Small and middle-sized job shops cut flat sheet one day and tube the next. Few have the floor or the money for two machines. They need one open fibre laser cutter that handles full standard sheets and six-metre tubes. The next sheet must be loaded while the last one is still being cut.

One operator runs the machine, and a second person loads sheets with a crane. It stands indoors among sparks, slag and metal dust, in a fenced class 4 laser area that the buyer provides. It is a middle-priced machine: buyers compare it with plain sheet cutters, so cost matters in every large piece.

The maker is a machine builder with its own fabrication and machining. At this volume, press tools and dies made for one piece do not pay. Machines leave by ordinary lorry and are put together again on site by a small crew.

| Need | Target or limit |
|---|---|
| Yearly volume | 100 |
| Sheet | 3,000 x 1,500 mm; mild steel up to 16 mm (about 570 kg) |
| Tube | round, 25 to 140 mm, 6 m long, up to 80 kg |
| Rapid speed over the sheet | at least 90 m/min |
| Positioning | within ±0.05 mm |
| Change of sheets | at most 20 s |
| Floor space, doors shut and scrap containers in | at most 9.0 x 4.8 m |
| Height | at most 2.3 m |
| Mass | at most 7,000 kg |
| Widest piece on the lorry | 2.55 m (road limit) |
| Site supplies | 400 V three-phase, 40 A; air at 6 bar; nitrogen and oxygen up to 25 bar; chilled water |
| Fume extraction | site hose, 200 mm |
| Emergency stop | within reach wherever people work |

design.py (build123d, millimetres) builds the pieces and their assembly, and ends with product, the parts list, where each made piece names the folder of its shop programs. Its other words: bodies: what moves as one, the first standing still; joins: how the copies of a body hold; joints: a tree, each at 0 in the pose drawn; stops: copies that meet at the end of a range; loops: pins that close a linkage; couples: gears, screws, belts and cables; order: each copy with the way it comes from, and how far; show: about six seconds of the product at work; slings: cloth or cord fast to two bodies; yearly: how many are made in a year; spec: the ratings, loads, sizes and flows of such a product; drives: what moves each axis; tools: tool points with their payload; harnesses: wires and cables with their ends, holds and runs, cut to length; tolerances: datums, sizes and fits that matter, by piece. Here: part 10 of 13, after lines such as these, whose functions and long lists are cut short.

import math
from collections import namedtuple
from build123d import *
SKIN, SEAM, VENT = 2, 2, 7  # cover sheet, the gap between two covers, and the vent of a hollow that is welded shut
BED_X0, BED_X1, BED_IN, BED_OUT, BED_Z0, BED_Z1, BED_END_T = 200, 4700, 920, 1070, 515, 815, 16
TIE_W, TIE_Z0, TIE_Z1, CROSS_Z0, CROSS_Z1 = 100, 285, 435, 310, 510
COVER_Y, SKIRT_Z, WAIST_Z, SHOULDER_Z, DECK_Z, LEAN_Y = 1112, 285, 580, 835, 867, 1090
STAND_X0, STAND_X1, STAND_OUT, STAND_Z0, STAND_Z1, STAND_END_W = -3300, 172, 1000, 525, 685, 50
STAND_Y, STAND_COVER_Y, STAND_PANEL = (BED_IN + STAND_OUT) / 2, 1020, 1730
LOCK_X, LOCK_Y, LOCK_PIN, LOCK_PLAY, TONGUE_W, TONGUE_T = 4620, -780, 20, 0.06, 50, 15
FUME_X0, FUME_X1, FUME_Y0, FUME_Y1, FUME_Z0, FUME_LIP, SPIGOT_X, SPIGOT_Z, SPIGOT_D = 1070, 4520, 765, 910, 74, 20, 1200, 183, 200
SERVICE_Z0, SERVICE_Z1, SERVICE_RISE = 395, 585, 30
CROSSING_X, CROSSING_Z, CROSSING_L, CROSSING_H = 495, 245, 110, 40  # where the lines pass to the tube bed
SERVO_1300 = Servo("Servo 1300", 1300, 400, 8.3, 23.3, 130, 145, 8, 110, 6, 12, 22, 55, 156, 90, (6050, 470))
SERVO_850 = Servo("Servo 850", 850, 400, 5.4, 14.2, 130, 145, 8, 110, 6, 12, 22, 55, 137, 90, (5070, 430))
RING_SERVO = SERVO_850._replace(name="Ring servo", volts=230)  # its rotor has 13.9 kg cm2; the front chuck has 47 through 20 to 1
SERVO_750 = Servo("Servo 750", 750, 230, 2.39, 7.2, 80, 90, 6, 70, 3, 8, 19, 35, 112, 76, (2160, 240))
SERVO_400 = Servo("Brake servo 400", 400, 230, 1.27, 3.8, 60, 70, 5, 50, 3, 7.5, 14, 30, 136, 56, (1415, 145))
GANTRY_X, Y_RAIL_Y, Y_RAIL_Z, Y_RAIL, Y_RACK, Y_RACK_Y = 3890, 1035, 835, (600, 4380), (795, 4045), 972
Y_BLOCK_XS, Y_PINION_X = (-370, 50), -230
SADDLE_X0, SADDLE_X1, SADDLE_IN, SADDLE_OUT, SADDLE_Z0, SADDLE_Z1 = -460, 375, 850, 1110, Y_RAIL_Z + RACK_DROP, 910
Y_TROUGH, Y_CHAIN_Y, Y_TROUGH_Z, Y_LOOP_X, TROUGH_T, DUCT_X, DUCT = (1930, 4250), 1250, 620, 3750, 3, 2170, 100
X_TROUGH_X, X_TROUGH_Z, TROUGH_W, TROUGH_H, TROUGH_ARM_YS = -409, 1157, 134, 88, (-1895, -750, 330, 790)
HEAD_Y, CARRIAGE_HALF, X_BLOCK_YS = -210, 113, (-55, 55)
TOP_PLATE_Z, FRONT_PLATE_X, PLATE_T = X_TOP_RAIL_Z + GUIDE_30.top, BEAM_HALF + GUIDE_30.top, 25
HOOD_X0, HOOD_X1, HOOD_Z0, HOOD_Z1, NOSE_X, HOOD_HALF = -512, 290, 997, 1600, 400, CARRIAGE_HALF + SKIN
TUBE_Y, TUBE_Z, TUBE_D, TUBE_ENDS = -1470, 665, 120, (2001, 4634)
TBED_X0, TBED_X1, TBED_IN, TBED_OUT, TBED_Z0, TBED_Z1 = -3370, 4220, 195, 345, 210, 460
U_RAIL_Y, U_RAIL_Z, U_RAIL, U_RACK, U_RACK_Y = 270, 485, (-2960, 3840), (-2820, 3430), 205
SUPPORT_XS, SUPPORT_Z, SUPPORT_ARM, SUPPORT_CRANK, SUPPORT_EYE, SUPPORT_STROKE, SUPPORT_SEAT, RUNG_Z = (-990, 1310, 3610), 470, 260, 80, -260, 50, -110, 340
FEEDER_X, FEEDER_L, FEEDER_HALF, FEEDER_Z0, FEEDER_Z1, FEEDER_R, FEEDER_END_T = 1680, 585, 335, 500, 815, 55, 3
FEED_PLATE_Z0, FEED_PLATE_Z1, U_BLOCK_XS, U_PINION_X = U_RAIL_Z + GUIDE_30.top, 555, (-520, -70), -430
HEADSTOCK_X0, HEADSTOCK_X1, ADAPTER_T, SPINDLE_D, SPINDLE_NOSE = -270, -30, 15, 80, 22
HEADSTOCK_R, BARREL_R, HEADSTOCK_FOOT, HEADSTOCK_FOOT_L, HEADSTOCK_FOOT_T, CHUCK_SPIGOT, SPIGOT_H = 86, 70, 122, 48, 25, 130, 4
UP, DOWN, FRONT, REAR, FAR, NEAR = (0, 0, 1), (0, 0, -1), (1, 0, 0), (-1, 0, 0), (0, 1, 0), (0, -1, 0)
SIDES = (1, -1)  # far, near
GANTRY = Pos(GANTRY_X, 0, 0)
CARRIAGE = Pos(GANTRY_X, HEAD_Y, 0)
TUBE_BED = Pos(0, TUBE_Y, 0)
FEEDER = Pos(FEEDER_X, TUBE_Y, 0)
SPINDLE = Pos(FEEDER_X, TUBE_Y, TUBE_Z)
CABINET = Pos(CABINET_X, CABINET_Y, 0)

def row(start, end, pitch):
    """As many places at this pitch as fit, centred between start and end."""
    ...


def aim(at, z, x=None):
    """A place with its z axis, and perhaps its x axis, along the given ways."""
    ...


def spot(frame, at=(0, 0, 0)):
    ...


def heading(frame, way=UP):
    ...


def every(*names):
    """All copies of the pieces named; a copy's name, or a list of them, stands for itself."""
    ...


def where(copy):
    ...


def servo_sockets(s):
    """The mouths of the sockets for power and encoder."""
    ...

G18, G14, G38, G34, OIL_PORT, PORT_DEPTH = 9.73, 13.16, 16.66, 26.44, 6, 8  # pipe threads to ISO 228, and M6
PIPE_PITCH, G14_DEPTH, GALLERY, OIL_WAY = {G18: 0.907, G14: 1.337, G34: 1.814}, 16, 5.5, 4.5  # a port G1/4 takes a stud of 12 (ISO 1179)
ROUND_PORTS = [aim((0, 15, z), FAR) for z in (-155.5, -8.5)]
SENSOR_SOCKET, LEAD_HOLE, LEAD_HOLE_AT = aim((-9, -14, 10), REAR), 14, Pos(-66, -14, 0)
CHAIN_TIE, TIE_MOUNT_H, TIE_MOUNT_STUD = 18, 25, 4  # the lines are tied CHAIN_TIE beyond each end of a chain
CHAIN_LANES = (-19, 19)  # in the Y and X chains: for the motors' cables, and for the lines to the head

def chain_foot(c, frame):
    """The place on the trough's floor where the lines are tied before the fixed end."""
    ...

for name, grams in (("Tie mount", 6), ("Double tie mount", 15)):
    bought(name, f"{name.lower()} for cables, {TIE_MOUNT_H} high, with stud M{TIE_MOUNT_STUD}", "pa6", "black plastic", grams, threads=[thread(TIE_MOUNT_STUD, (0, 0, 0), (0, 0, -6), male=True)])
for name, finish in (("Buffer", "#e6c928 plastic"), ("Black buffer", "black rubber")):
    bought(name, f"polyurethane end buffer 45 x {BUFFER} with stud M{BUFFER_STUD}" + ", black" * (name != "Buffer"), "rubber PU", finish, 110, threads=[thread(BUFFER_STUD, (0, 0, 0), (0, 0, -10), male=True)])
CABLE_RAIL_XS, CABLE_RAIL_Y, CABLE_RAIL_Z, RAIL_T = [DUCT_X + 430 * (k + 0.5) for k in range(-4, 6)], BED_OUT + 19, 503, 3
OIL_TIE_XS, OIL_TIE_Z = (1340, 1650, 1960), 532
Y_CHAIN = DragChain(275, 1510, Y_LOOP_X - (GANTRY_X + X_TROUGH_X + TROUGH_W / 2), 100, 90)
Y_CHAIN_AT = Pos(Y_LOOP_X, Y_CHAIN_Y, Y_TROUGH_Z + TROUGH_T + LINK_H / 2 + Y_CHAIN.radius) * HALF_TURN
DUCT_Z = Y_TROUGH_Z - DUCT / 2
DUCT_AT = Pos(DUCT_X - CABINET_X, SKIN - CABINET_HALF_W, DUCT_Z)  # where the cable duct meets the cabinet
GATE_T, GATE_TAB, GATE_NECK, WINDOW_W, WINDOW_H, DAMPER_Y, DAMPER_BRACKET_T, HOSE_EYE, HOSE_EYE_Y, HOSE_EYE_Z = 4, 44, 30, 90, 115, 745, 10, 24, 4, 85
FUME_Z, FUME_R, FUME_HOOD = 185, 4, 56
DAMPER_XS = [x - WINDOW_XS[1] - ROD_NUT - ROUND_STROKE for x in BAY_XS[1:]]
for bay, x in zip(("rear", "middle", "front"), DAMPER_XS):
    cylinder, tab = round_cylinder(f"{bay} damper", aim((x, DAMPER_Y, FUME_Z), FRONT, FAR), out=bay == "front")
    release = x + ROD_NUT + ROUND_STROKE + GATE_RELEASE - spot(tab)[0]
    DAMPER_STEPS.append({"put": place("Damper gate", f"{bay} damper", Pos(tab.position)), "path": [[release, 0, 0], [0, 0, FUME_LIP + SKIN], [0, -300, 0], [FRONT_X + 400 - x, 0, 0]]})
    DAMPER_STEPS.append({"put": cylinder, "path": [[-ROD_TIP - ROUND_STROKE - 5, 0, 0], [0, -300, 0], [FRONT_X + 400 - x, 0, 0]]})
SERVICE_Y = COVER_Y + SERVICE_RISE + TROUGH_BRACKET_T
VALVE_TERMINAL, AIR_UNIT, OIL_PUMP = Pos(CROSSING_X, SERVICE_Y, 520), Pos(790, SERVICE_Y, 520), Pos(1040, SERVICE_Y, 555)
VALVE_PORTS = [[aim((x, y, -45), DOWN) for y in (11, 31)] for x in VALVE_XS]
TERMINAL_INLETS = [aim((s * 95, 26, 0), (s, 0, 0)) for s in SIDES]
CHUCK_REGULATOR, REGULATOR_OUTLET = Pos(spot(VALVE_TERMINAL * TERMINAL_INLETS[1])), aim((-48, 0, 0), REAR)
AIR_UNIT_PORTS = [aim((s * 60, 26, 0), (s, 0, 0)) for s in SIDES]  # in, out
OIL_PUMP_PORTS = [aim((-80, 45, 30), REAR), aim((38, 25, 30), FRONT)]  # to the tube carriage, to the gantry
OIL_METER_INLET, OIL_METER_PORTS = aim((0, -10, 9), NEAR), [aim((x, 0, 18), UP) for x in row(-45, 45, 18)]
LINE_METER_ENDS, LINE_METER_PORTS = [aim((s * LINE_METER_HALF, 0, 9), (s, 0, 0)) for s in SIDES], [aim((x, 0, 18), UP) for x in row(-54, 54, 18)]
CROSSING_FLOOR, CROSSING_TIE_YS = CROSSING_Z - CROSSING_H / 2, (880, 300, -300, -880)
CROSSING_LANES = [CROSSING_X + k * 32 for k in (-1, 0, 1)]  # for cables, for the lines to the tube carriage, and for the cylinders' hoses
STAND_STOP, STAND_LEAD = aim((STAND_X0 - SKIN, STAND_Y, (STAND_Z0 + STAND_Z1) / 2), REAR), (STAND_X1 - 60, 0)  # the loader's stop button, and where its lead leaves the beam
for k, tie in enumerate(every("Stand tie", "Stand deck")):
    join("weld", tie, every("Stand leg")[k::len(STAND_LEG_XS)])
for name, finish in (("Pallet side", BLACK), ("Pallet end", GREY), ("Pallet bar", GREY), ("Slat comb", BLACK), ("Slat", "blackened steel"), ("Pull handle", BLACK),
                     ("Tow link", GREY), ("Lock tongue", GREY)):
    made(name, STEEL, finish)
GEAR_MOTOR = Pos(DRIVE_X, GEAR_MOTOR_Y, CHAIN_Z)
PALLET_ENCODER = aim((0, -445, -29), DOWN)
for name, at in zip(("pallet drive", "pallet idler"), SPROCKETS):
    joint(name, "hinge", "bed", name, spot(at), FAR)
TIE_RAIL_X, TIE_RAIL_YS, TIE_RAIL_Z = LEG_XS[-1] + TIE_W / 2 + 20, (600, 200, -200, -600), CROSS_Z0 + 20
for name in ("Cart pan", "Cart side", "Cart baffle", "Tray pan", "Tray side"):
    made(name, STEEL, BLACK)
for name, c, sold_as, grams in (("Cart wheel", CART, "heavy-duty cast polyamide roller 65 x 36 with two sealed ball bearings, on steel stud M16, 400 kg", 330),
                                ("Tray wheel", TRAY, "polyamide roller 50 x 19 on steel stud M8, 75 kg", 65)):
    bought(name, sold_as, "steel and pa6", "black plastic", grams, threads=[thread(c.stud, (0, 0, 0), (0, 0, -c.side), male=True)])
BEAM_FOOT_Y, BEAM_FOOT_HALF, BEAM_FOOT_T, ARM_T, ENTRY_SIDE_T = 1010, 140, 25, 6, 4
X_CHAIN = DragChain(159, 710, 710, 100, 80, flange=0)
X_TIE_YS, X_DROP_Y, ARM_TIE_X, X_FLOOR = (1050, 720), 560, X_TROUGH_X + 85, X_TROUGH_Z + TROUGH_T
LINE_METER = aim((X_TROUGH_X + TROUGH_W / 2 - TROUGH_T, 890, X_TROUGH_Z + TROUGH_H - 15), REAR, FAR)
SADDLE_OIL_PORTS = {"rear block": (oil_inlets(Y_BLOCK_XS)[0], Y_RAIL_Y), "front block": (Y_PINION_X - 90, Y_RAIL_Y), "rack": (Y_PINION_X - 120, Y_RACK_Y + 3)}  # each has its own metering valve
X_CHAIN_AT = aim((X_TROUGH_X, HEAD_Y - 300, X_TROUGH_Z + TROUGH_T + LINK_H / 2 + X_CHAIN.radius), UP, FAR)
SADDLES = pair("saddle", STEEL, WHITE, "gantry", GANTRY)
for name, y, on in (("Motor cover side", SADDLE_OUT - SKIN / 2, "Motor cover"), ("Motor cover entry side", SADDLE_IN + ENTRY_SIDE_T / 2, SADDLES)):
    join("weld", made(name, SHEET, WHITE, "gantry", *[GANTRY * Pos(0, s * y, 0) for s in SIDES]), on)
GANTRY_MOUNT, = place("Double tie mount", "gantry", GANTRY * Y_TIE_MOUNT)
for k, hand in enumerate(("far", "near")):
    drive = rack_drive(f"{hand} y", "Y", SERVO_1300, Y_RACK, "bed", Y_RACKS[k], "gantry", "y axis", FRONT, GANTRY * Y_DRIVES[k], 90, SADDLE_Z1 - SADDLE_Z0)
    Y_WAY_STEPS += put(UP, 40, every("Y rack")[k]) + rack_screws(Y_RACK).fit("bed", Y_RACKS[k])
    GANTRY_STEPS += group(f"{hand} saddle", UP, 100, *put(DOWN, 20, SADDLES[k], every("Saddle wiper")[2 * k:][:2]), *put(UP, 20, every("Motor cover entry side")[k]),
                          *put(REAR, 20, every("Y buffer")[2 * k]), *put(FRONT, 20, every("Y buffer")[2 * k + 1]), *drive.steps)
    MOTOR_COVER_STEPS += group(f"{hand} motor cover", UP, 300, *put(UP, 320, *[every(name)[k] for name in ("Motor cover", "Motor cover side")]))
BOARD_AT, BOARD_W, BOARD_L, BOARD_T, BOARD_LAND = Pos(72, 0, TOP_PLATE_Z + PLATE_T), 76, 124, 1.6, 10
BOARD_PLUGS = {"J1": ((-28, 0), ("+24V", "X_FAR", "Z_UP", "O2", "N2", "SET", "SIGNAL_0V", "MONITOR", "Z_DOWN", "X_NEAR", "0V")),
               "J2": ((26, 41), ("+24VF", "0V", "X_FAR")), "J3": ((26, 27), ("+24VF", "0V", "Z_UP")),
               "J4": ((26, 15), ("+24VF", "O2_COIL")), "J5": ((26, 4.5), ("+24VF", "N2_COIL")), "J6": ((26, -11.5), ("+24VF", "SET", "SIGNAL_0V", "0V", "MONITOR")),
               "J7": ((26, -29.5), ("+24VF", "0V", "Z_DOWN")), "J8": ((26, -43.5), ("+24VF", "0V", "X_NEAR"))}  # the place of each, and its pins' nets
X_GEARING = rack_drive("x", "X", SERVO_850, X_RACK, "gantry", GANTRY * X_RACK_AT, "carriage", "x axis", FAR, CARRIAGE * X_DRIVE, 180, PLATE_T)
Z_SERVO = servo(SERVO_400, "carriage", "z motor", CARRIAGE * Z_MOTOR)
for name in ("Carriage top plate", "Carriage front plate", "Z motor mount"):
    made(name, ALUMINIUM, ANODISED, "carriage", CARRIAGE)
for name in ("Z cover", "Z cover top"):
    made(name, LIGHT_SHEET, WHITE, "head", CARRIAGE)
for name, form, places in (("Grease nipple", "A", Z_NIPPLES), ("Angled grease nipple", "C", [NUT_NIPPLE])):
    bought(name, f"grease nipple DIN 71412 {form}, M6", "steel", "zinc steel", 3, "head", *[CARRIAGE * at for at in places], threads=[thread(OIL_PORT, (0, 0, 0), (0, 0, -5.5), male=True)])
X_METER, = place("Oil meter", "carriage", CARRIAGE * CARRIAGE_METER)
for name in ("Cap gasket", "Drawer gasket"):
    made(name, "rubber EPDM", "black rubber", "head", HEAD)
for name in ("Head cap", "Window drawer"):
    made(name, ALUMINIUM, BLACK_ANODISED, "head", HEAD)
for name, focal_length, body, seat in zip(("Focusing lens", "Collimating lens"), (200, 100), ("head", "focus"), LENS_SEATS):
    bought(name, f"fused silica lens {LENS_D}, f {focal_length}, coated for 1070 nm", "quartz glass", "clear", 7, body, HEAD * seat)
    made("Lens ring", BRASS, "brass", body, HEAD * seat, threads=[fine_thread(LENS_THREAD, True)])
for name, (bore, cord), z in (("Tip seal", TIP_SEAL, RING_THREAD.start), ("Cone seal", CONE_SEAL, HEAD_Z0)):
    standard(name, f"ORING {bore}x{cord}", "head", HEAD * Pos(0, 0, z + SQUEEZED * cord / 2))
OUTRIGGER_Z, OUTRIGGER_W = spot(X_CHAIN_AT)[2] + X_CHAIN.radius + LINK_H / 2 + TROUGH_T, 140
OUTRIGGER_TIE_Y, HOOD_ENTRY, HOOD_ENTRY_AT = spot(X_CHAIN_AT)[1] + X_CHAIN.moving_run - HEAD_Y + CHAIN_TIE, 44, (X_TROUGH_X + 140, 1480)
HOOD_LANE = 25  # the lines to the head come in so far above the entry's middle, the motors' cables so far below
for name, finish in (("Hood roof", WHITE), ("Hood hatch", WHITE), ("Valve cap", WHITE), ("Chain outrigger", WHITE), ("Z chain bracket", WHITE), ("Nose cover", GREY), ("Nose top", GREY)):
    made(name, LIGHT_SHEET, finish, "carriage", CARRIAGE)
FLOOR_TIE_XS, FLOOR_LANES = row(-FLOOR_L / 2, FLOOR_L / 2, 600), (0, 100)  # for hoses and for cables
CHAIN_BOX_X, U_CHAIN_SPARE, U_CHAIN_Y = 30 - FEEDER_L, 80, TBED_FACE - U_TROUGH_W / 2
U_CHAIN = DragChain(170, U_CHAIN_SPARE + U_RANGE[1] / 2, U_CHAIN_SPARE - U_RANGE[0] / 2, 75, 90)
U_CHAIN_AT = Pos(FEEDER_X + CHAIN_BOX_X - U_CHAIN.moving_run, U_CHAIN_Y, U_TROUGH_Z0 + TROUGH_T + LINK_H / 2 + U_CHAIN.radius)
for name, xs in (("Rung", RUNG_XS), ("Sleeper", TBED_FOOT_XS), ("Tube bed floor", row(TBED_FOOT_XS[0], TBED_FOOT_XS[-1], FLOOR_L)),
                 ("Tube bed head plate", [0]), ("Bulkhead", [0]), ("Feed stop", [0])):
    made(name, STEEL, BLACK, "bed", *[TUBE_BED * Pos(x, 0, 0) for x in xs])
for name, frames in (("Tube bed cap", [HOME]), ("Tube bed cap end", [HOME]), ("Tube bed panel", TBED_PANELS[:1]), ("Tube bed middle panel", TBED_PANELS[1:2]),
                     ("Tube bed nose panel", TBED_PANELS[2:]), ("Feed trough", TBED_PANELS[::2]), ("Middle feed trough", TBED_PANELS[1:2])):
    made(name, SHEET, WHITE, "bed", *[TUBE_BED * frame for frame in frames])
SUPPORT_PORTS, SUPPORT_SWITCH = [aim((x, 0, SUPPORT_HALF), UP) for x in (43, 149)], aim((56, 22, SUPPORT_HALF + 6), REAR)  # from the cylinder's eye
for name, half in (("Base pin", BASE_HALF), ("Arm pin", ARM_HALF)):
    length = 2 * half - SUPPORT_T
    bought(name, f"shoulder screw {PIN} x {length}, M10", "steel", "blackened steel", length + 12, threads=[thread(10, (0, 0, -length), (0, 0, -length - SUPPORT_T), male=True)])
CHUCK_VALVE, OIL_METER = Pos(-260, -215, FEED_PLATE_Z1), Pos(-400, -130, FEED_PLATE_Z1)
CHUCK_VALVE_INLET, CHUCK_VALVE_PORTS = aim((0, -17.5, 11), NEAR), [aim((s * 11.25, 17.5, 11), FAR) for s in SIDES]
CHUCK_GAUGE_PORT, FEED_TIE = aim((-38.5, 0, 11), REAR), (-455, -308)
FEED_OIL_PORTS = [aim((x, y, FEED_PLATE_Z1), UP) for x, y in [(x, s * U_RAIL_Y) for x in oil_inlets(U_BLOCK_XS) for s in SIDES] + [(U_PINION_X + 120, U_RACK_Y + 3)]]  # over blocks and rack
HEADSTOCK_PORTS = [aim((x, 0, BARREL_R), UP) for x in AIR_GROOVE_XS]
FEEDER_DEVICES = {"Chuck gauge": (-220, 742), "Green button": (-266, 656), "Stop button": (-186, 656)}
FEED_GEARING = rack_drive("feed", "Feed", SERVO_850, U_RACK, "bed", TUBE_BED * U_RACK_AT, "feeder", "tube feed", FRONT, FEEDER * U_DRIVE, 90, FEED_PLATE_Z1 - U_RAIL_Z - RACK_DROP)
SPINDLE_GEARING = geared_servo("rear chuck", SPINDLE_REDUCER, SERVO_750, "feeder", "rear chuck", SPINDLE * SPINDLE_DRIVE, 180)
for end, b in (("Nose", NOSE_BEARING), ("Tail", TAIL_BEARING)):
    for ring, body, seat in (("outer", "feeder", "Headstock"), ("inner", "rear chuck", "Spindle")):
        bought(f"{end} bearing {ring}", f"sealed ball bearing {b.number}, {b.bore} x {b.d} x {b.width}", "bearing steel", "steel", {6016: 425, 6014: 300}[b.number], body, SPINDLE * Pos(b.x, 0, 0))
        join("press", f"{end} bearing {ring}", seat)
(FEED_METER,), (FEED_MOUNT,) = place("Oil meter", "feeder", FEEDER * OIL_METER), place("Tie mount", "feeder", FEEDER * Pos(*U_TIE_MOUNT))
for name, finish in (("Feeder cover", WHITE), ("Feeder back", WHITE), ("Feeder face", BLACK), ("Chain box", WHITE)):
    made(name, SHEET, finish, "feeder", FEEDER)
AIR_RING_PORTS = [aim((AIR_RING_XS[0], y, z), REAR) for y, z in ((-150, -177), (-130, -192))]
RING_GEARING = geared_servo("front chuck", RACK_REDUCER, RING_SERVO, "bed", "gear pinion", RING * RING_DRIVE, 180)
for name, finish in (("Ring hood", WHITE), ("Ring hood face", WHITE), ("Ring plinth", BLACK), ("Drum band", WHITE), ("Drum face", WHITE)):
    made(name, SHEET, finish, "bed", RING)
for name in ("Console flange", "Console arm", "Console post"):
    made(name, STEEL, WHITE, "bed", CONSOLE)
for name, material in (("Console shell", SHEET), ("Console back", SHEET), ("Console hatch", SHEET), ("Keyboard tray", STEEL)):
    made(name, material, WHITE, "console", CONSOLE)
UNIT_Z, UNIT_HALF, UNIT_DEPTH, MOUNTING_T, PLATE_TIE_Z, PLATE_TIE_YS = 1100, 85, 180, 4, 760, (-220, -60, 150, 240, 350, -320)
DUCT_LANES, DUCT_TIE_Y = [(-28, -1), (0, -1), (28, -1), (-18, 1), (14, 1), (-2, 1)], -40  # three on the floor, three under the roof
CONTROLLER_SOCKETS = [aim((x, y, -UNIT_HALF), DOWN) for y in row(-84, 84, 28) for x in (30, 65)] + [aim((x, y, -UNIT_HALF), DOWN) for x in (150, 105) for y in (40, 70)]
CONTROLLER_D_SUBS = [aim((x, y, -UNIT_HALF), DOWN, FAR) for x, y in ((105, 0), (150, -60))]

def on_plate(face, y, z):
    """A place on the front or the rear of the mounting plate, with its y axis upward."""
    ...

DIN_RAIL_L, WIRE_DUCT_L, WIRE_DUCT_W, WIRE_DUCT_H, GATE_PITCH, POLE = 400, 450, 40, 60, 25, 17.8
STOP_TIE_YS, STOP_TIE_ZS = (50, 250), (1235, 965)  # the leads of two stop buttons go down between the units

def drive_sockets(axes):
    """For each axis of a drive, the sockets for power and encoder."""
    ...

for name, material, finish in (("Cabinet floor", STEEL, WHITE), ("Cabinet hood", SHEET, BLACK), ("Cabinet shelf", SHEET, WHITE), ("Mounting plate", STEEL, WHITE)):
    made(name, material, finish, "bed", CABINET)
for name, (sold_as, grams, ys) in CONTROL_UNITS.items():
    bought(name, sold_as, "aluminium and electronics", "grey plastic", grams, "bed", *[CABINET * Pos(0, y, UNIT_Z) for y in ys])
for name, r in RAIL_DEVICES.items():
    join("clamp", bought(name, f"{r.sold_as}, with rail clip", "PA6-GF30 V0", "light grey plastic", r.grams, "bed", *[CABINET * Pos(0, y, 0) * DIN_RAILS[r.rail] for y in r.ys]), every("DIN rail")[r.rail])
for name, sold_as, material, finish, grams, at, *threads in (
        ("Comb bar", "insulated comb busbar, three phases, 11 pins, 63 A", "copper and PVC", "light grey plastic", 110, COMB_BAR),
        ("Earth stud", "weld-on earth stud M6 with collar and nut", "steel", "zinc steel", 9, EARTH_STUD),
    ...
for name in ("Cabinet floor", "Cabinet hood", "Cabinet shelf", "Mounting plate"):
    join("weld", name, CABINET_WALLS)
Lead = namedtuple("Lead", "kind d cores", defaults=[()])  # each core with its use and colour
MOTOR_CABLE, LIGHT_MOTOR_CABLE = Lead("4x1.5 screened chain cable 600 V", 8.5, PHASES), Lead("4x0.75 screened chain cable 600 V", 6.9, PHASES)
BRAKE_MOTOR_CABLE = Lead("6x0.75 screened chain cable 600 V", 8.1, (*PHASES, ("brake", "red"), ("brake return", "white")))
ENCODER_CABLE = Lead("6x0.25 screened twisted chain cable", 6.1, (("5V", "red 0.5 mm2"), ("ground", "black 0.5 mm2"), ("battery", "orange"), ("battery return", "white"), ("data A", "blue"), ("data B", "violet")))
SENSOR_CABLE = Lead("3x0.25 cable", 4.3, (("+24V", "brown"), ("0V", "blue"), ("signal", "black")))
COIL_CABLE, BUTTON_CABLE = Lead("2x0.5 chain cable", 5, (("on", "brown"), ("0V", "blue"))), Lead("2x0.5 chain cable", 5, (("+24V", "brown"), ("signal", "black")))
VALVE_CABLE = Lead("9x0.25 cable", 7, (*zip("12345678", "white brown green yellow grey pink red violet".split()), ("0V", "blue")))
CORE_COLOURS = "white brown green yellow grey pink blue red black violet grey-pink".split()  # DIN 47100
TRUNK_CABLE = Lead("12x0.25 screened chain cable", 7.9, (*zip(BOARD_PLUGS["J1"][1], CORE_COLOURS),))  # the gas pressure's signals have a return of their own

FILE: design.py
SOURCE_CABLE = Lead("8x0.25 screened twisted cable", 7, (*zip(("pulse", "pulse return", "power", "power return", "enable", "ready", "alarm", "0V"), CORE_COLOURS),))
SAFETY_CABLE = Lead("4x0.5 chain cable", 5.7, (*zip(("A", "A return", "B", "B return"), CORE_COLOURS),))
SUPPLY_CABLE = Lead("2x1 cable", 6.1, (("+24V", "brown"), ("0V", "blue")))
MAINS_CABLE = Lead("5x10 cable 600 V", 17.9, (("L1", "brown"), ("L2", "black"), ("L3", "grey"), ("N", "blue"), ("PE", "green-yellow")))
FIBRE, PATCH_CABLE, COAX = Lead("yellow armoured delivery fibre", 7), Lead("green Cat6 cable", 5.8), Lead("coax", 2.8)
AIR_HOSE, FEED_HOSE, MAIN_HOSE, FINE_HOSE = Lead("PU hose 6x4", 6), Lead("PU hose 8x5", 8), Lead("PU hose 12x8", 12), Lead("PA hose 4x2.5", 4)
GAS_HOSE, WATER_HOSE = Lead("braided PTFE hose 8x5", 8), Lead("PVC hose 25x19", 25)  # for 200 bar, cleaned for oxygen; for 25 L/min
PLUG_LENGTHS = {"M23": 64, "M17": 52, "M12": 40, "M8": 30, "D-sub": 34, "RJ45": 22, "SMA": 14, "ring": 11, "pluggable": 10, "ferrule": 5}
COMMON_NETS = ("PE", "N", "+24V", "0V")
DEEP_PORTED = every("Supply block", "Gas manifold", "Water union", "Flow switch", "Laser source")
HARNESSES, FREE_SOCKETS = [], iter(CONTROLLER_SOCKETS)


class Harness:
    """Lines that are laid together, and are tied and plugged to each piece as it is mounted.

    Each method gives the names by which the runs know its ends or its hold.
    """

    def __init__(self, name, after, root="plate"):
        self.root, self.ends, self.holds, self.runs, self.cables, self.wires, self.mouths = root, {}, {}, [], [], [], {}
        HARNESSES.append({"name": name, "after": after, "ends": self.ends, "holds": self.holds, "runs": self.runs, "cables": self.cables, "wires": self.wires})

    def end(self, name, copy, port, by, elbow=None):
        frame, plug = where(copy) * port, PLUG_LENGTHS.get(by.split()[0], 0)
        self.ends[name] = {"on": copy, "by": by, "at": spot(frame), "out": heading(frame), "row": heading(frame, FRONT), "after": copy}
        if elbow:
            self.ends[name].update(exit=list(elbow), row=list(Vector(heading(frame)).cross(Vector(elbow))))
        back = Vector(spot(frame, (0, 0, plug / 2))) + Vector(elbow) * plug / 2 if elbow else Vector(spot(frame, (0, 0, plug)))
        self.mouths[name] = [back, back + Vector(elbow or heading(frame)) * 20]
        return name

    def hose(self, name, line, *fittings):
        """A hose between two fittings, each given as a copy and its port."""
        ends = [self.end(f"{name} {side}", copy, port * Pos(0, 0, 1 - (G14_DEPTH if copy in DEEP_PORTED else PORT_DEPTH)), "fitting") for side, (copy, port) in zip(("in", "out"), fittings)]
        self.cables.append({"kind": line.kind, "d": line.d, "from": ends[0], "to": ends[1]})
        return ends

    def terminals(self, name, copy, its_ports, pins="12345678"):
        """Ferrules in a row of terminals."""
        self.end(name, copy, Pos((its_ports[-1].position - its_ports[0].position) / 2) * its_ports[0], "ferrule")
        self.ends[name]["pins"] = {pin: spot(where(copy) * port) for pin, port in zip(pins, its_ports)}
        return name

    def earth(self, name, stud, way):
        """A ring terminal on an earth stud; the wire leaves the given way."""
        self.end(name, stud, aim((0, 0, 3), heading(where(stud).inverse(), way), UP), "ring M6")
        self.ends[name]["pins"] = {"PE": self.ends[name]["at"]}
        return name

    def board_plug(self, ref):
        """Goes in before the board is screwed down."""
        self.ends[ref] = {"board": "Carriage board-1", "ref": ref, "after": "@x drive"}
        self.mouths[ref] = [Vector(spot(CARRIAGE * BOARD_AT, (*BOARD_PLUGS[ref][0], z))) for z in (19, 39)]
        return ref

    def wire(self, circuit, mm2, amps, *ends):
        """Single wires from each end to the next, between their pins of the same name."""
        for start, end in zip(ends, ends[1:]):
            for pin in (pin for pin in self.ends[start]["pins"] if pin in self.ends[end]["pins"]):
                kind = f"{dict(MAINS_CABLE.cores)[pin]} flex 600 V" if pin in dict(MAINS_CABLE.cores) else "white flex" if pin.endswith("0V") else "blue flex"
                self.wires.append([pin if pin in COMMON_NETS else f"{circuit} {pin}", f"{start}.{pin}", f"{end}.{pin}", f"{mm2} mm2 {kind}", amps * (pin != "PE")])

    def link(self, name, line, amps, start, end):
        """A cable between two ends. Its plugs are wired on once it is drawn in; the fibre, the coax and the patch cables come with theirs."""
        for side in (start, end):
            self.ends[side].update(keyed="a numbered sleeve", fitted_in_place=bool(line.cores))
        nets = next((BOARD_PLUGS[side][1] for side in (start, end) if side in BOARD_PLUGS), [use if use in COMMON_NETS else f"{name} {use}" for use, _ in line.cores])
        pins = (1, 3, 4) if line is SENSOR_CABLE else range(1, len(nets) + 1)
        cores = [[nets[k], str(k + 1), str(pins[k]), colour, amps * (use != "PE")] for k, (use, colour) in enumerate(line.cores)]
        self.cables.append({"kind": line.kind, "d": line.d, "from": start, "to": end, **({"cores": cores} if cores else {})})
        return start, end

    def cable(self, name, line, amps, source, end):
        """A cable from a socket in the cabinet, led to the hold at the harness's root; gives its end on the load."""
        self.run(self.link(name, line, amps, self.end(f"{name} feed", *source), end)[0], 14, self.root)
        return end

    def signal(self, name, line, amps, *load):
        return self.cable(name, line, amps, ("Controller-1", next(FREE_SOCKETS), f"pluggable 3.81 {max(3, len(line.cores))}"), self.end(name, *load))

    def motor(self, name, s, case, drive, sockets, elbows=(None, None)):
        """The power and the encoder cable of a servo motor."""
        line, amps, plug = {SERVO_1300: (MOTOR_CABLE, 5.4, "M23 6"), SERVO_850: (MOTOR_CABLE, 3.5, "M23 6"), RING_SERVO: (MOTOR_CABLE, 6.9, "M23 6"),
                            SERVO_750: (LIGHT_MOTOR_CABLE, 4.4, "M17 4"), SERVO_400: (BRAKE_MOTOR_CABLE, 2.8, "M17 7")}[s]
        (power, encoder), pitch = servo_sockets(s), {400: 7.62, 230: 5.08}[s.volts]  # plugs for 630 V and for 320 V
        return [self.cable(f"{name} motor", line, amps, (drive, sockets[0], f"pluggable {pitch} {len(line.cores)}"), self.end(f"{name} motor", case, power, plug, elbows[0])),
                self.cable(f"{name} encoder", ENCODER_CABLE, 0.2, (drive, sockets[1], "D-sub 9"), self.end(f"{name} encoder", case, encoder, "M12 8", elbows[1]))]

    def stop(self, name, button, k):
        """Both channels of a stop button, from the safety relay's lower or upper terminals down between the units."""
        y, side = STOP_TIE_YS[k], SIDES[1 - k]
        feed = self.terminals(f"{name} feed", "Safety relay-1", rail_terminals("Safety relay-1", side, 2)[4 * k:][:4])
        way = [(75, 105, 1605), (75, 190, 1600), (78, y - 10, 1480)] if k else []
        ties = [self.plate_tie(f"stop {z}", FRONT, y, z, SAFETY_CABLE.d / 2 + 0.2, DOWN) for z in STOP_TIE_ZS]
        self.run(feed, *within(CABINET, *way, (76, y + 5, 1340), (30, y, 1285)), *ties, 10, self.root)
        return self.link(name, SAFETY_CABLE, 0.1, feed, self.end(name, button, aim((0, 0, -45), DOWN), "screw"))[1]

    def hold(self, name, at, along, tie=None, **more):
        """A cable tie on the copy named, a clamp, or else a loose breakout."""
        self.holds[name], self.mouths[name] = {"at": list(at), "along": list(along), **({"tie": tie, "after": tie} if tie else {}), **more}, [Vector(at)]
        return name

    def run(self, first, *stations, **more):
        """Leads the lines by ends, holds and points in turn. A stretch is as long as its way, with slack for its bends, or with the slack that a number gives."""
        via, points, slack = [first], [], None
        for station in stations:
            if isinstance(station, str):
                way = self.mouths[via[-1]] + [Vector(point) for point in points] + self.mouths[station][::-1]
                length = sum((b - a).length for a, b in zip(way, way[1:]))
                via += [math.ceil(length + (slack if slack is not None else 2 if len(way) == 2 else 4 + 0.01 * length)), *points, station]
                points, slack = [], None
            elif isinstance(station, int):
                slack = station
            else:
                points.append(list(station))
        self.runs.append({"via": via, **more})

    def chain(self, copy, c, fixed, moving):
        """Lays the lines in a drag chain, between the ties at its ends."""
        height = (self.mouths[moving][0] - self.mouths[fixed][0]).dot(Vector(heading(where(copy))))
        self.runs.append({"via": [fixed, round(c.fixed_run + c.moving_run + math.pi * height / 2 + 2 * CHAIN_TIE), moving], "chain": True, "in": copy})

    def tie_before(self, name, c, frame, r, trough, lane=0):
        return self.hold(name, chain_foot(c, frame * Pos(0, lane, r + 3)), heading(frame, REAR), trough)

    def tie_on(self, name, mount, r, along, lane=0):
        return self.hold(name, spot(where(mount), (0, lane, TIE_MOUNT_H + r)), along, mount)

    def plate_tie(self, name, face, y, z, r, along):
        return self.hold(name, spot(CABINET * on_plate(face, y, z), (0, 0, r)), along, "Mounting plate-1")

    def duct(self, copy, *ends):
        """Leads each end into a wiring duct by the nearest gate; gives the outermost breakouts in it, the near one first."""
        frame, gates = where(copy), {}
        for end in ends:
            x, y, _ = spot(frame.inverse(), self.ends[end]["at"])
            gate = min(row(-WIRE_DUCT_L / 2, WIRE_DUCT_L / 2, GATE_PITCH), key=lambda u: abs(u - x))
            at = spot(frame, (gate, 0, WIRE_DUCT_H / 2))
            gates[at[1]] = self.hold(f"gate {at[1]:.0f}", at, FAR)
            self.run(gates[at[1]], spot(frame, (gate, math.copysign(WIRE_DUCT_W * 0.75, y), WIRE_DUCT_H / 2)), end)
        holds = [gates[y] for y in sorted(gates)]
        self.run(*holds, **{"in": copy})
        return holds[0], holds[-1]

    def leave_cabinet(self, lane, r):
        """Ties a bundle of radius r to the mounting plate and in the duct; gives its way."""
        x, side = DUCT_LANES[lane]
        x, y, z = spot(CABINET * DUCT_AT, (x, DUCT_TIE_Y, side * (DUCT / 2 - 3 - r)))
        tie = self.plate_tie("plate", FRONT, PLATE_TIE_YS[lane], PLATE_TIE_Z, r, DOWN)
        return [tie, spot(CABINET, (60, PLATE_TIE_YS[lane] - 10, z + 80)), (x - 70, y + 170, z), (x, y + 80, z), self.hold("duct", (x, y, z - 2 * side), NEAR, "Cable duct-1")]

    def floor_ties(self, lane, xs, r):
        """Ties on the tube bed's floor, at the slots that lie nearest to the places given."""
        ties = [(spot(where(floor), (u, FLOOR_LANES[lane], TBED_Z0 + SKIN + r)), FRONT, floor) for floor in every("Tube bed floor") for u in FLOOR_TIE_XS]
        return [self.hold(f"floor {x}", *min(ties, key=lambda tie: abs(tie[0][0] - x))) for x in xs]

    def tray_ties(self, lane, r, first_r=None):
        return [self.hold(f"tray {k + 1}", (CROSSING_LANES[lane], y, CROSSING_FLOOR + (r if k or not first_r else first_r)), NEAR, "Crossing tray-1") for k, y in enumerate(CROSSING_TIE_YS)]


def cylinder_hoses():
    """From the eight valves to the three dampers, the pallet lock, the three tube supports and the front chuck."""
    lines, valves, lane = Harness("Cylinder hoses", "@front chuck"), iter(VALVE_PORTS[::-1]), CROSSING_LANES[2]
    start, end = lines.hose("main", MAIN_HOSE, ("Air service unit-1", AIR_UNIT_PORTS[1]), ("Valve terminal-1", TERMINAL_INLETS[0]))
    lines.run(start, 1, end)
    gather = lines.hold("valves", (CROSSING_X + 10, SERVICE_Y + 21, 320), DOWN)

    def serve(name, copy, its_ports, hold, way):
        for motion, outlet, port in zip("AB", next(valves), its_ports):
            start, end = lines.hose(f"{name} {motion}", AIR_HOSE, ("Valve terminal-1", outlet), (copy, port))
            lines.run(start, 9, gather)
            lines.run(hold, *way(*lines.ends[end]["at"]), end)

    tray, fork = lines.tray_ties(2, 11, 15), lines.hold("fork", (lane, TUBE_Y + 95, CROSSING_FLOOR + 50), NEAR)
    lines.run(gather, (lane, SERVICE_Y, CROSSING_Z + 20), (lane, BED_OUT, CROSSING_Z), *tray, (lane, TUBE_Y + TBED_IN, CROSSING_Z), fork, cover="spiral")

    eye_y, eye_z = DAMPER_Y + HOSE_EYE_Y, FUME_Z + HOSE_EYE_Z - HOSE_EYE / 2
    trunk = [tray[0], (lane + 10, eye_y + 60, eye_z + 15), (lane + 90, eye_y, eye_z + 25)]
    for k, (bay, x, r) in enumerate(zip(("rear", "middle", "front"), DAMPER_XS, (9, 7.5, 6.5))):
        trunk += [lines.hold(f"{bay} bay", (x - 230, eye_y, eye_z + r), FRONT), (x + DAMPER_BRACKET_T / 2, eye_y, eye_z + r), 2]  # through the bracket's eye
        serve(f"{bay} damper", f"Round cylinder case-{k + 1}", ROUND_PORTS, trunk[-3], lambda x, y, z: [(x - 20, y, z + 55)])
    trunk[-1:] = [(FUME_X1, eye_y - 5, eye_z + 15), (TIE_RAIL_X, eye_y - 60, CROSS_Z0), 6,
                  *[lines.hold(f"rail {y}", (TIE_RAIL_X, y, TIE_RAIL_Z - RAIL_T - 6), NEAR, "Tie rail-1") for y in TIE_RAIL_YS]]
    lines.run(*trunk, cover="grey spiral")  # of stainless strip, against sparks
    serve("pallet lock", "Round cylinder case-4", ROUND_PORTS, trunk[-1], lambda x, y, z: [(TIE_RAIL_X + 10, TIE_RAIL_YS[-1] - 60, CROSS_Z0 + 10), (x + 55, y + 30, z)])

    behind, ahead = lines.floor_ties(0, range(200, SUPPORT_XS[0] - 100, -600), 6), lines.floor_ties(0, [800], 9) + lines.floor_ties(0, range(1400, TBED_X1, 600), 7.5)
    for ties, s in ((behind, -1), (ahead, 1)):
        lines.run(fork, (lane + s * 50, TUBE_Y + 5, CROSSING_FLOOR + 40), *ties, cover="spiral")
    for k, (name, x, hold) in enumerate(zip(("rear", "middle", "front"), SUPPORT_XS, (behind[-1], ahead[0], ahead[-2]))):
        serve(f"{name} support", f"Air cylinder case-{k + 1}", SUPPORT_PORTS, hold,
              lambda u, y, z: [(x + SUPPORT_EYE - 90, y, TBED_Z0 + 40), (x + SUPPORT_EYE - 55, y, z), (u - 35, y, z + 50)])
    serve("front chuck", "Front chuck air ring-1", AIR_RING_PORTS, ahead[-1], lambda x, y, z: [(TBED_X1 - 330, TUBE_Y, TBED_Z0 + 25), (TBED_X1 - 60, y, z)])

def bed_cables():
    """To the pallet drive, the sensors, the stand's stop button, the air and oil units and the front chuck."""
    lines, lane = Harness("Bed cables", "Travel sensor-2", root="sockets"), CROSSING_LANES[0]
    way, fork = lines.leave_cabinet(2, 12), lines.hold("duct mouth", (DUCT_X + 20, Y_CHAIN_Y - 70, DUCT_Z - 32), NEAR)
    lines.run(lines.hold(lines.root, spot(CABINET, (30, PLATE_TIE_YS[2], PLATE_TIE_Z + 90)), DOWN), *way, fork, cover="ties")
    rail = [lines.hold(f"side {x:g}", (x, CABLE_RAIL_Y, CABLE_RAIL_Z - RAIL_T - (9.5 if x < DUCT_X else 7.5)), FRONT, "Cable rail-1") for x in CABLE_RAIL_XS]
    behind, ahead = rail[3::-1], rail[4:]
    across = [lines.hold(f"rail {y}", (TIE_RAIL_X, y, TIE_RAIL_Z + 4.5), NEAR, "Tie rail-1") for y in TIE_RAIL_YS[:-1]]
    corner, tray = lines.hold("corner", (TIE_RAIL_X + 70, BED_IN - 60, CROSS_Z1 - 40), NEAR), lines.tray_ties(0, 7)
    foot = lines.hold("rear leg", (lane - 15, BED_IN + 10, TIE_Z0 + 25), DOWN)
    lines.run(fork, (DUCT_X + 60, COVER_Y, CABLE_RAIL_Z - 18), *ahead, (TIE_RAIL_X + 55, BED_OUT, CROSS_Z1 - 30), corner, cover="ties")
    lines.run(corner, (TIE_RAIL_X + 10, TIE_RAIL_YS[0] + 80, TIE_RAIL_Z + 15), *across)
    lines.run(fork, (DUCT_X - 60, COVER_Y, CABLE_RAIL_Z - 18), *behind, (lane + 30, BED_OUT - 20, TIE_Z1 + 45), (lane - 15, BED_IN, TIE_Z1 + 20), foot, 19, tray[0], cover="ties")

    motor = lines.cable("pallet motor", BRAKE_MOTOR_CABLE, 2, ("Inverter-1", drive_sockets(1)[0][0], "pluggable 7.62 6"),
                        lines.end("pallet motor", "Gear motor case-1", aim((55, -265, 100), FRONT), "M23 6", DOWN))
    lines.run(corner, spot(GEAR_MOTOR, (100, -245, -110)), motor)
    encoder = lines.cable("pallet encoder", ENCODER_CABLE, 0.2, ("Inverter-1", drive_sockets(1)[0][1], "D-sub 9"), lines.end("pallet encoder", "Gear motor case-1", PALLET_ENCODER, "M12 8"))
    lines.run(across[0], spot(GEAR_MOTOR * PALLET_ENCODER, (0, -25, 200)), encoder)
    lines.run(across[-1], (TIE_RAIL_X + 25, TIE_RAIL_YS[-2] - 200, TIE_RAIL_Z + 25), (LOCK_X + 30, LOCK_Y + 130, TIE_RAIL_Z - 10),
              lines.signal("pallet free", SENSOR_CABLE, 0.1, "Lock switch-1", aim((0, -24, 0), NEAR), "M8 3"))
    beam = [lines.hold(f"stand {x}", (x, STAND_Y, STAND_Z0 + 16), REAR) for x in (STAND_LEAD[0] - 120, STAND_X0 + 220)]
    lines.run(behind[-1], (BED_X0 + 50, CABLE_RAIL_Y - 5, CABLE_RAIL_Z - 15), (BED_X0 - 20, STAND_Y + 25, CABLE_RAIL_Z - 15), (STAND_LEAD[0], STAND_Y, STAND_Z0 + 3), beam[0])
    lines.run(beam[0], 0, beam[1], cover="conduit 16")  # pushed through the stand's beam
    lines.run(beam[1], lines.stop("stand stop", "Stop button-1", 1))
    for name, sensor in zip(("lower", "upper"), every("Pallet sensor")):
        end = lines.signal(f"{name} pallet in", SENSOR_CABLE, 0.1, sensor, Pos(0, 0, 57), "M12 4")
        lines.run(across[-1], (TIE_RAIL_X, TIE_RAIL_YS[-2] - 250, TIE_RAIL_Z + 30), spot(where(sensor), (0, 0, 150)), end)
    for name, sensor, hold, s in zip(("y rear limit", "y front limit"), every("Travel sensor"), (behind[-2], ahead[-2]), SIDES):
        x, y, z = spot(where(sensor) * LEAD_HOLE_AT)
        lines.run(hold, (x + s * 70, BED_OUT - 20, BED_Z0 - 30), (x, y, BED_Z0 - 10), (x, y, z), lines.signal(name, SENSOR_CABLE, 0.1, sensor, SENSOR_SOCKET, "M8 3"))

    services = lines.hold("services", (lane, COVER_Y + 15, SERVICE_Z0 - 50), UP)
    lines.run(foot, (lane, BED_IN + 35, CROSSING_Z + 5), (lane, BED_OUT, CROSSING_Z - 10), (lane, COVER_Y + 15, SKIRT_Z), services, cover="spiral")
    valves = lines.cable("valves", VALVE_CABLE, 0.4, ("Controller-1", CONTROLLER_D_SUBS[0], "D-sub 25"), lines.end("valves", "Valve terminal-1", Pos(0, 18, 51), "D-sub 25"))
    lines.run(services, (lane - 50, COVER_Y + 15, SERVICE_Z1 + 30), (lane, SERVICE_Y, SERVICE_Z1 + 70), valves)
    lines.run(services, (lane + 60, COVER_Y + 15, SERVICE_Z0), spot(AIR_UNIT, (-10, 10, -150)), lines.signal("air pressure", SENSOR_CABLE, 0.1, "Air service unit-1", aim((33, 28, -55), DOWN), "M12 4"))
    lines.run(services, (lane + 60, COVER_Y + 15, SERVICE_Z0 + 40), spot(OIL_PUMP, (-190, -19, 70)), lines.signal("oil pump", COIL_CABLE, 1.1, "Oil pump-1", aim((-80, 25, 85), REAR), "M12 4"))

    fork = lines.hold("fork", (lane, TUBE_Y + 170, CROSSING_FLOOR + 8), NEAR)
    behind, ahead = lines.floor_ties(1, range(200, U_RAIL[0], -600), 2.5), lines.floor_ties(1, range(800, TBED_X1, 600), 7)
    lines.run(*tray, fork, cover="ties")
    for ties, hold, s, name, sensor in ((behind, behind[-1], -1, "feed rear limit", "Travel sensor-3"), (ahead, ahead[-2], 1, "feed front limit", "Travel sensor-4")):
        x, y, z = spot(where(sensor) * LEAD_HOLE_AT)
        lines.run(fork, (lane + s * 40, TUBE_Y + FLOOR_LANES[1], CROSSING_FLOOR), *ties)
        lines.run(hold, (x - s * 40, TUBE_Y + TBED_IN - 50, RUNG_Z - 90), (x, TUBE_Y + TBED_IN - 15, RUNG_Z), (x, y, RUNG_Z + 15), (x, y, z),
                  lines.signal(name, SENSOR_CABLE, 0.1, sensor, SENSOR_SOCKET, "M8 3"))
    for name, case, hold in zip(("rear", "middle", "front"), every("Air cylinder case"), (behind[3], ahead[0], ahead[-2])):
        lines.run(hold, *within(where(case), (-90, 70, -130), (-55, 30, 20)), lines.signal(f"{name} support down", SENSOR_CABLE, 0.1, case, SUPPORT_SWITCH, "M8 3"))
    for end in lines.motor("front chuck", RING_SERVO, RING_GEARING.motor[0], "Servo drive 230-1", drive_sockets(3)[2], (FAR, FAR)):
        x, y, z = lines.ends[end]["at"]
        lines.run(ahead[-1], (x - 90, y + 150, z - 60), (x - 15, y + 125, z - 30), end)


def tube_carriage_lines():
    """Cables, air and oil through the feed chain."""
    lines, lane, r, y = Harness("Tube carriage lines", "Travel sensor-2"), CROSSING_LANES[1], 11.5, TUBE_Y + U_CHAIN_Y
    way, tray = lines.leave_cabinet(1, 10), lines.tray_ties(1, r)
    rail = [lines.hold(f"side {x:g}", (x, CABLE_RAIL_Y, CABLE_RAIL_Z + 10), FRONT, "Cable rail-1") for x in CABLE_RAIL_XS[3::-1]]
    lines.run(*way, (DUCT_X - 10, Y_CHAIN_Y - 70, DUCT_Z - 32), (DUCT_X - 80, COVER_Y - 10, CABLE_RAIL_Z + 15), *rail,
              (lane + 40, BED_OUT, TIE_Z1 + 55), (lane, BED_IN, TIE_Z1 + 20), (lane, BED_IN + 10, TIE_Z0), tray[0], cover="ties")
    air = lines.hose("air", FEED_HOSE, ("Chuck regulator-1", REGULATOR_OUTLET), ("Chuck valve-1", CHUCK_VALVE_INLET))
    oil = lines.hose("oil", FINE_HOSE, ("Oil pump-1", OIL_PUMP_PORTS[0]), (FEED_METER, OIL_METER_INLET))
    lines.run(air[0], spot(CHUCK_REGULATOR, (-108, 0, -50)), (lane - 70, SERVICE_Y, CROSSING_Z + 15), (lane, BED_OUT - 40, CROSSING_Z - 10), tray[0])
    lines.run(oil[0], spot(OIL_PUMP, (-135, 45, -10)), spot(OIL_PUMP, (-200, 20, -250)), (lane, BED_OUT, CROSSING_Z - 30), tray[0])

    fixed = lines.tie_before("chain start", U_CHAIN, TUBE_BED * U_CHAIN_AT, r, "Middle feed trough-1")
    moving = lines.tie_on("chain end", FEED_MOUNT, r, REAR)
    plate = lines.hold("carriage", spot(FEEDER, (*FEED_TIE, FEED_PLATE_Z1 + r + 1)), FAR, "Feed plate-1")
    lines.run(*tray, (lane + 20, y + 130, CROSSING_Z), (lane - 50, y + 5, CROSSING_Z - 5), fixed, cover="ties")
    lines.chain("Cable drag chain feed-1", U_CHAIN, fixed, moving)
    lines.run(moving, (FEEDER_X + FEED_TIE[0] - 25, y + 15, FEED_PLATE_Z1 + 15), plate)

    def reach_to(end, *points):
        lines.run(plate, *[spot(FEEDER, point) for point in points], end)

    reach_to(air[1], (-420, -250, 580), (-300, -305, 585))
    reach_to(oil[1])
    for end in lines.motor("feed", SERVO_850, FEED_GEARING.motor[0], "Servo drive 400-2", drive_sockets(2)[1], (NEAR, NEAR)):
        reach_to(end, (-470, -230, 590), (-545, -60, lines.ends[end]["at"][2]))
    for end in lines.motor("rear chuck", SERVO_750, SPINDLE_GEARING.motor[0], "Servo drive 230-1", drive_sockets(3)[1]):
        reach_to(end, (-455, -255, 575))
    reach_to(lines.signal("chuck valve", COIL_CABLE, 0.2, "Chuck valve-1", Pos(66, 0, 22), "M8 3"), (-430, -240, 610), (-230, -220, 660))
    for name, end in (("Green button", lines.signal("green button", BUTTON_CABLE, 0.1, "Green button-1", aim((0, 0, -45), DOWN), "screw")), ("Stop button", lines.stop("tube stop", "Stop button-2", 0))):
        reach_to(end, (-430, -240, 620), (-150, FEEDER_DEVICES[name][0], 680))


def headstock_hoses():
    """On the tube carriage: air to the spindle's union and the gauge, oil to the guide blocks and the rack."""
    lines = Harness("Headstock hoses", "Stop button-2")
    for motion, outlet, port in zip(("close", "open"), CHUCK_VALVE_PORTS, HEADSTOCK_PORTS):
        start, end = lines.hose(f"jaws {motion}", AIR_HOSE, ("Chuck valve-1", outlet), ("Headstock-1", port * Pos(0, 0, -3)))
        lines.run(start, spot(FEEDER * CHUCK_VALVE * outlet, (15, -25, 55)), spot(SPINDLE, (spot(port)[0], -45, BARREL_R + 45)), end)
    start, end = lines.hose("gauge", FINE_HOSE, ("Chuck valve-1", CHUCK_GAUGE_PORT), ("Chuck gauge-1", aim((0, 0, -52), DOWN)))
    lines.run(start, spot(FEEDER * CHUCK_VALVE, (-85, 20, 50)), spot(FEEDER * CHUCK_VALVE, (0, 10, 170)), end)
    for k, (outlet, port) in enumerate(zip(OIL_METER_PORTS, sorted(FEED_OIL_PORTS, key=spot))):
        start, end = lines.hose(f"oil {k + 1}", FINE_HOSE, (FEED_METER, outlet), ("Feed plate-1", port))
        (u, v, _), (x, y, z) = spot(OIL_METER * outlet), spot(port)
        under = [(u, v + 25, z + 55), (u, -30, z + 15), (x if x < HEADSTOCK_X0 else HEADSTOCK_X0 - 50, 90 if x < HEADSTOCK_X0 else 140, z + 15)]  # beneath the spindle's drive
        lines.run(start, *[spot(FEEDER, point) for point in (under if y > 0 else [(u, v - 20, z + 60)]) + [(x, y - math.copysign(20, y), z + 40)]], end)


def within(frame, *points):
    return [spot(frame, point) for point in points]


def through_chains(lines, k, r, x_r):
    """Lays a bundle in one lane of the Y and the X chain; gives its ties: at the Y chain's ends, along the X trough, and at the X chain's ends."""
    lane = CHAIN_LANES[k]
    x = GANTRY_X + X_TROUGH_X - lane
    y_ties = lines.tie_before("chain foot y", Y_CHAIN, Y_CHAIN_AT, r, "Y trough-1", -lane), lines.tie_on("chain head y", GANTRY_MOUNT, r, FRONT, lane)
    x_ties = (lines.tie_before("chain foot x", X_CHAIN, GANTRY * X_CHAIN_AT, x_r, "X trough-1", lane),
              lines.hold("chain head x", (x, HEAD_Y + OUTRIGGER_TIE_Y, OUTRIGGER_Z - TROUGH_T - 3 - x_r), NEAR, "Chain outrigger-1"))
    lines.chain("Cable drag chain Y-1", Y_CHAIN, *y_ties)
    lines.chain("Cable drag chain X-1", X_CHAIN, *x_ties)
    return y_ties, [lines.hold(f"trough {y}", (x, y, X_FLOOR + r), NEAR, "X trough-1") for y in X_TIE_YS], x_ties


def gantry_cables():
    """Cables and oil through the Y chain to both saddles, and on through the X chain to the carriage."""
    lines, r, y, x = Harness("Gantry cables", "Controller-1"), 13.5, Y_CHAIN_Y + CHAIN_LANES[0], GANTRY_X + X_TROUGH_X - CHAIN_LANES[0]
    (foot, head), trough, (x_foot, x_head) = through_chains(lines, 0, r, 10)
    lines.run(*lines.leave_cabinet(0, r), (DUCT_X - 25, y + 50, DUCT_Z - 20), (DUCT_X - 20, y + 5, Y_TROUGH_Z - 15), (DUCT_X + 15, y, Y_TROUGH_Z + 16), foot, cover="ties")
    lines.run(head, (x - 15, y - 15, X_FLOOR + 37), (x - 25, y - 70, X_FLOOR + 28), *trough, cover="ties")
    lines.run(trough[-1], (x - 5, X_DROP_Y + 40, X_FLOOR + 32), 2, x_foot, cover="ties")

    start, end = lines.hose("oil", FINE_HOSE, ("Oil pump-1", OIL_PUMP_PORTS[1]), ("Line oil meter-1", LINE_METER_ENDS[0]))
    skirt = [lines.hold(f"skirt {u}", (u, COVER_Y + 2, OIL_TIE_Z), FRONT, "Far rear skirt-1") for u in OIL_TIE_XS]
    lines.run(start, spot(OIL_PUMP, (140, 15, 20)), *skirt, (DUCT_X - 55, y - 70, DUCT_Z + 10), (DUCT_X - 5, y - 25, Y_TROUGH_Z - 12), foot)
    lines.run(trough[0], 6, end)

    arm_x, z = GANTRY_X + ARM_TIE_X, X_TROUGH_Z - ARM_T - 7.5
    drop = lines.hold("drop", (x + 6, X_DROP_Y - 90, z - 15), NEAR)
    arms = [lines.hold(f"arm {k + 1}", (arm_x, TROUGH_ARM_YS[k], z), NEAR, f"Trough arm-{k + 1}") for k in (3, 2, 1)]
    lines.run(trough[-1], (x + 8, X_DROP_Y, X_TROUGH_Z), drop, cover="spiral")
    lines.run(drop, (arm_x - 90, X_DROP_Y - 150, z - 60), (arm_x - 80, X_DROP_Y - 90, z - 130), (arm_x, X_DROP_Y + 120, z - 20), arms[0], cover="ties")
    lines.run(drop, 8, *arms[1:], cover="ties")
    outlets = iter(LINE_METER_PORTS)
    for hand, s, hold, case, sockets, saddle in zip(("far", "near"), SIDES, arms[::2], every("Servo 1300 case"), drive_sockets(2), SADDLES):
        for end in lines.motor(f"{hand} y", SERVO_1300, case, "Servo drive 400-1", sockets, [(0, -s, 0)] * 2):
            lines.run(hold, 32, end)
        for (name, (u, v)), outlet in zip(SADDLE_OIL_PORTS.items(), outlets):
            start, end = lines.hose(f"{hand} {name}", FINE_HOSE, ("Line oil meter-1", outlet), (saddle, Pos(u, s * v, SADDLE_Z1)))
            lines.run(start, spot(GANTRY * LINE_METER * outlet, (-25, 0, 28 + spot(outlet)[0] / 4)), trough[-1])
            lines.run(hold, *within(GANTRY, (Y_BLOCK_XS[0], s * SADDLE_IN, 1110), ((u + Y_BLOCK_XS[0]) / 2 - 15, s * (v - 50), 1030), (u, s * v, SADDLE_Z1 + 40)), end)

    u, y, z = HOOD_ENTRY_AT[0], HEAD_Y + OUTRIGGER_TIE_Y, HOOD_ENTRY_AT[1] - HOOD_LANE
    hood, side = lines.hold("hood", spot(CARRIAGE, (u, HOOD_HALF - 10, z)), NEAR), lines.hold("motor side", spot(CARRIAGE, (-30, 88, z - 20)), FRONT)
    lines.run(x_head, (x + 18, y + 58, z + 45), (GANTRY_X + u - 18, y + 58, z + 5), (GANTRY_X + u, y, z), hood, cover="spiral")
    lines.run(hood, *within(CARRIAGE, (u + 30, 50, z), (u + 100, 55, z - 10)), side)
    for end in lines.motor("x", SERVO_850, X_GEARING.motor[0], "Servo drive 400-2", drive_sockets(2)[0]):
        lines.run(hood, spot(CARRIAGE, (u, 25, z - 20)), 20, end)
    power, encoder = lines.motor("z", SERVO_400, Z_SERVO[0], "Servo drive 230-1", drive_sockets(3)[0], (DOWN, FAR))
    lines.run(side, *within(CARRIAGE, (75, 70, z - 10), (130, 15, z + 25)), power)
    lines.run(side, *within(CARRIAGE, (60, 75, z + 5), (115, 55, z + 80), (136, 46, z + 153)), 2, encoder)
    trunk = lines.cable("carriage", TRUNK_CABLE, 1, ("Controller-1", CONTROLLER_D_SUBS[1], "D-sub 15"), lines.board_plug("J1"))
    lines.run(side, *within(CARRIAGE, (40, 70, z - 45), (48, 10, z - 115)), trunk)
    start, end = lines.hose("carriage oil", FINE_HOSE, ("Line oil meter-1", LINE_METER_ENDS[1]), (X_METER, OIL_METER_INLET))
    lines.run(start, 6, trough[-1])
    lines.run(hood, *within(CARRIAGE, (u + 5, 60, z - 60), (u + 70, 10, TOP_PLATE_Z + 55)), end)
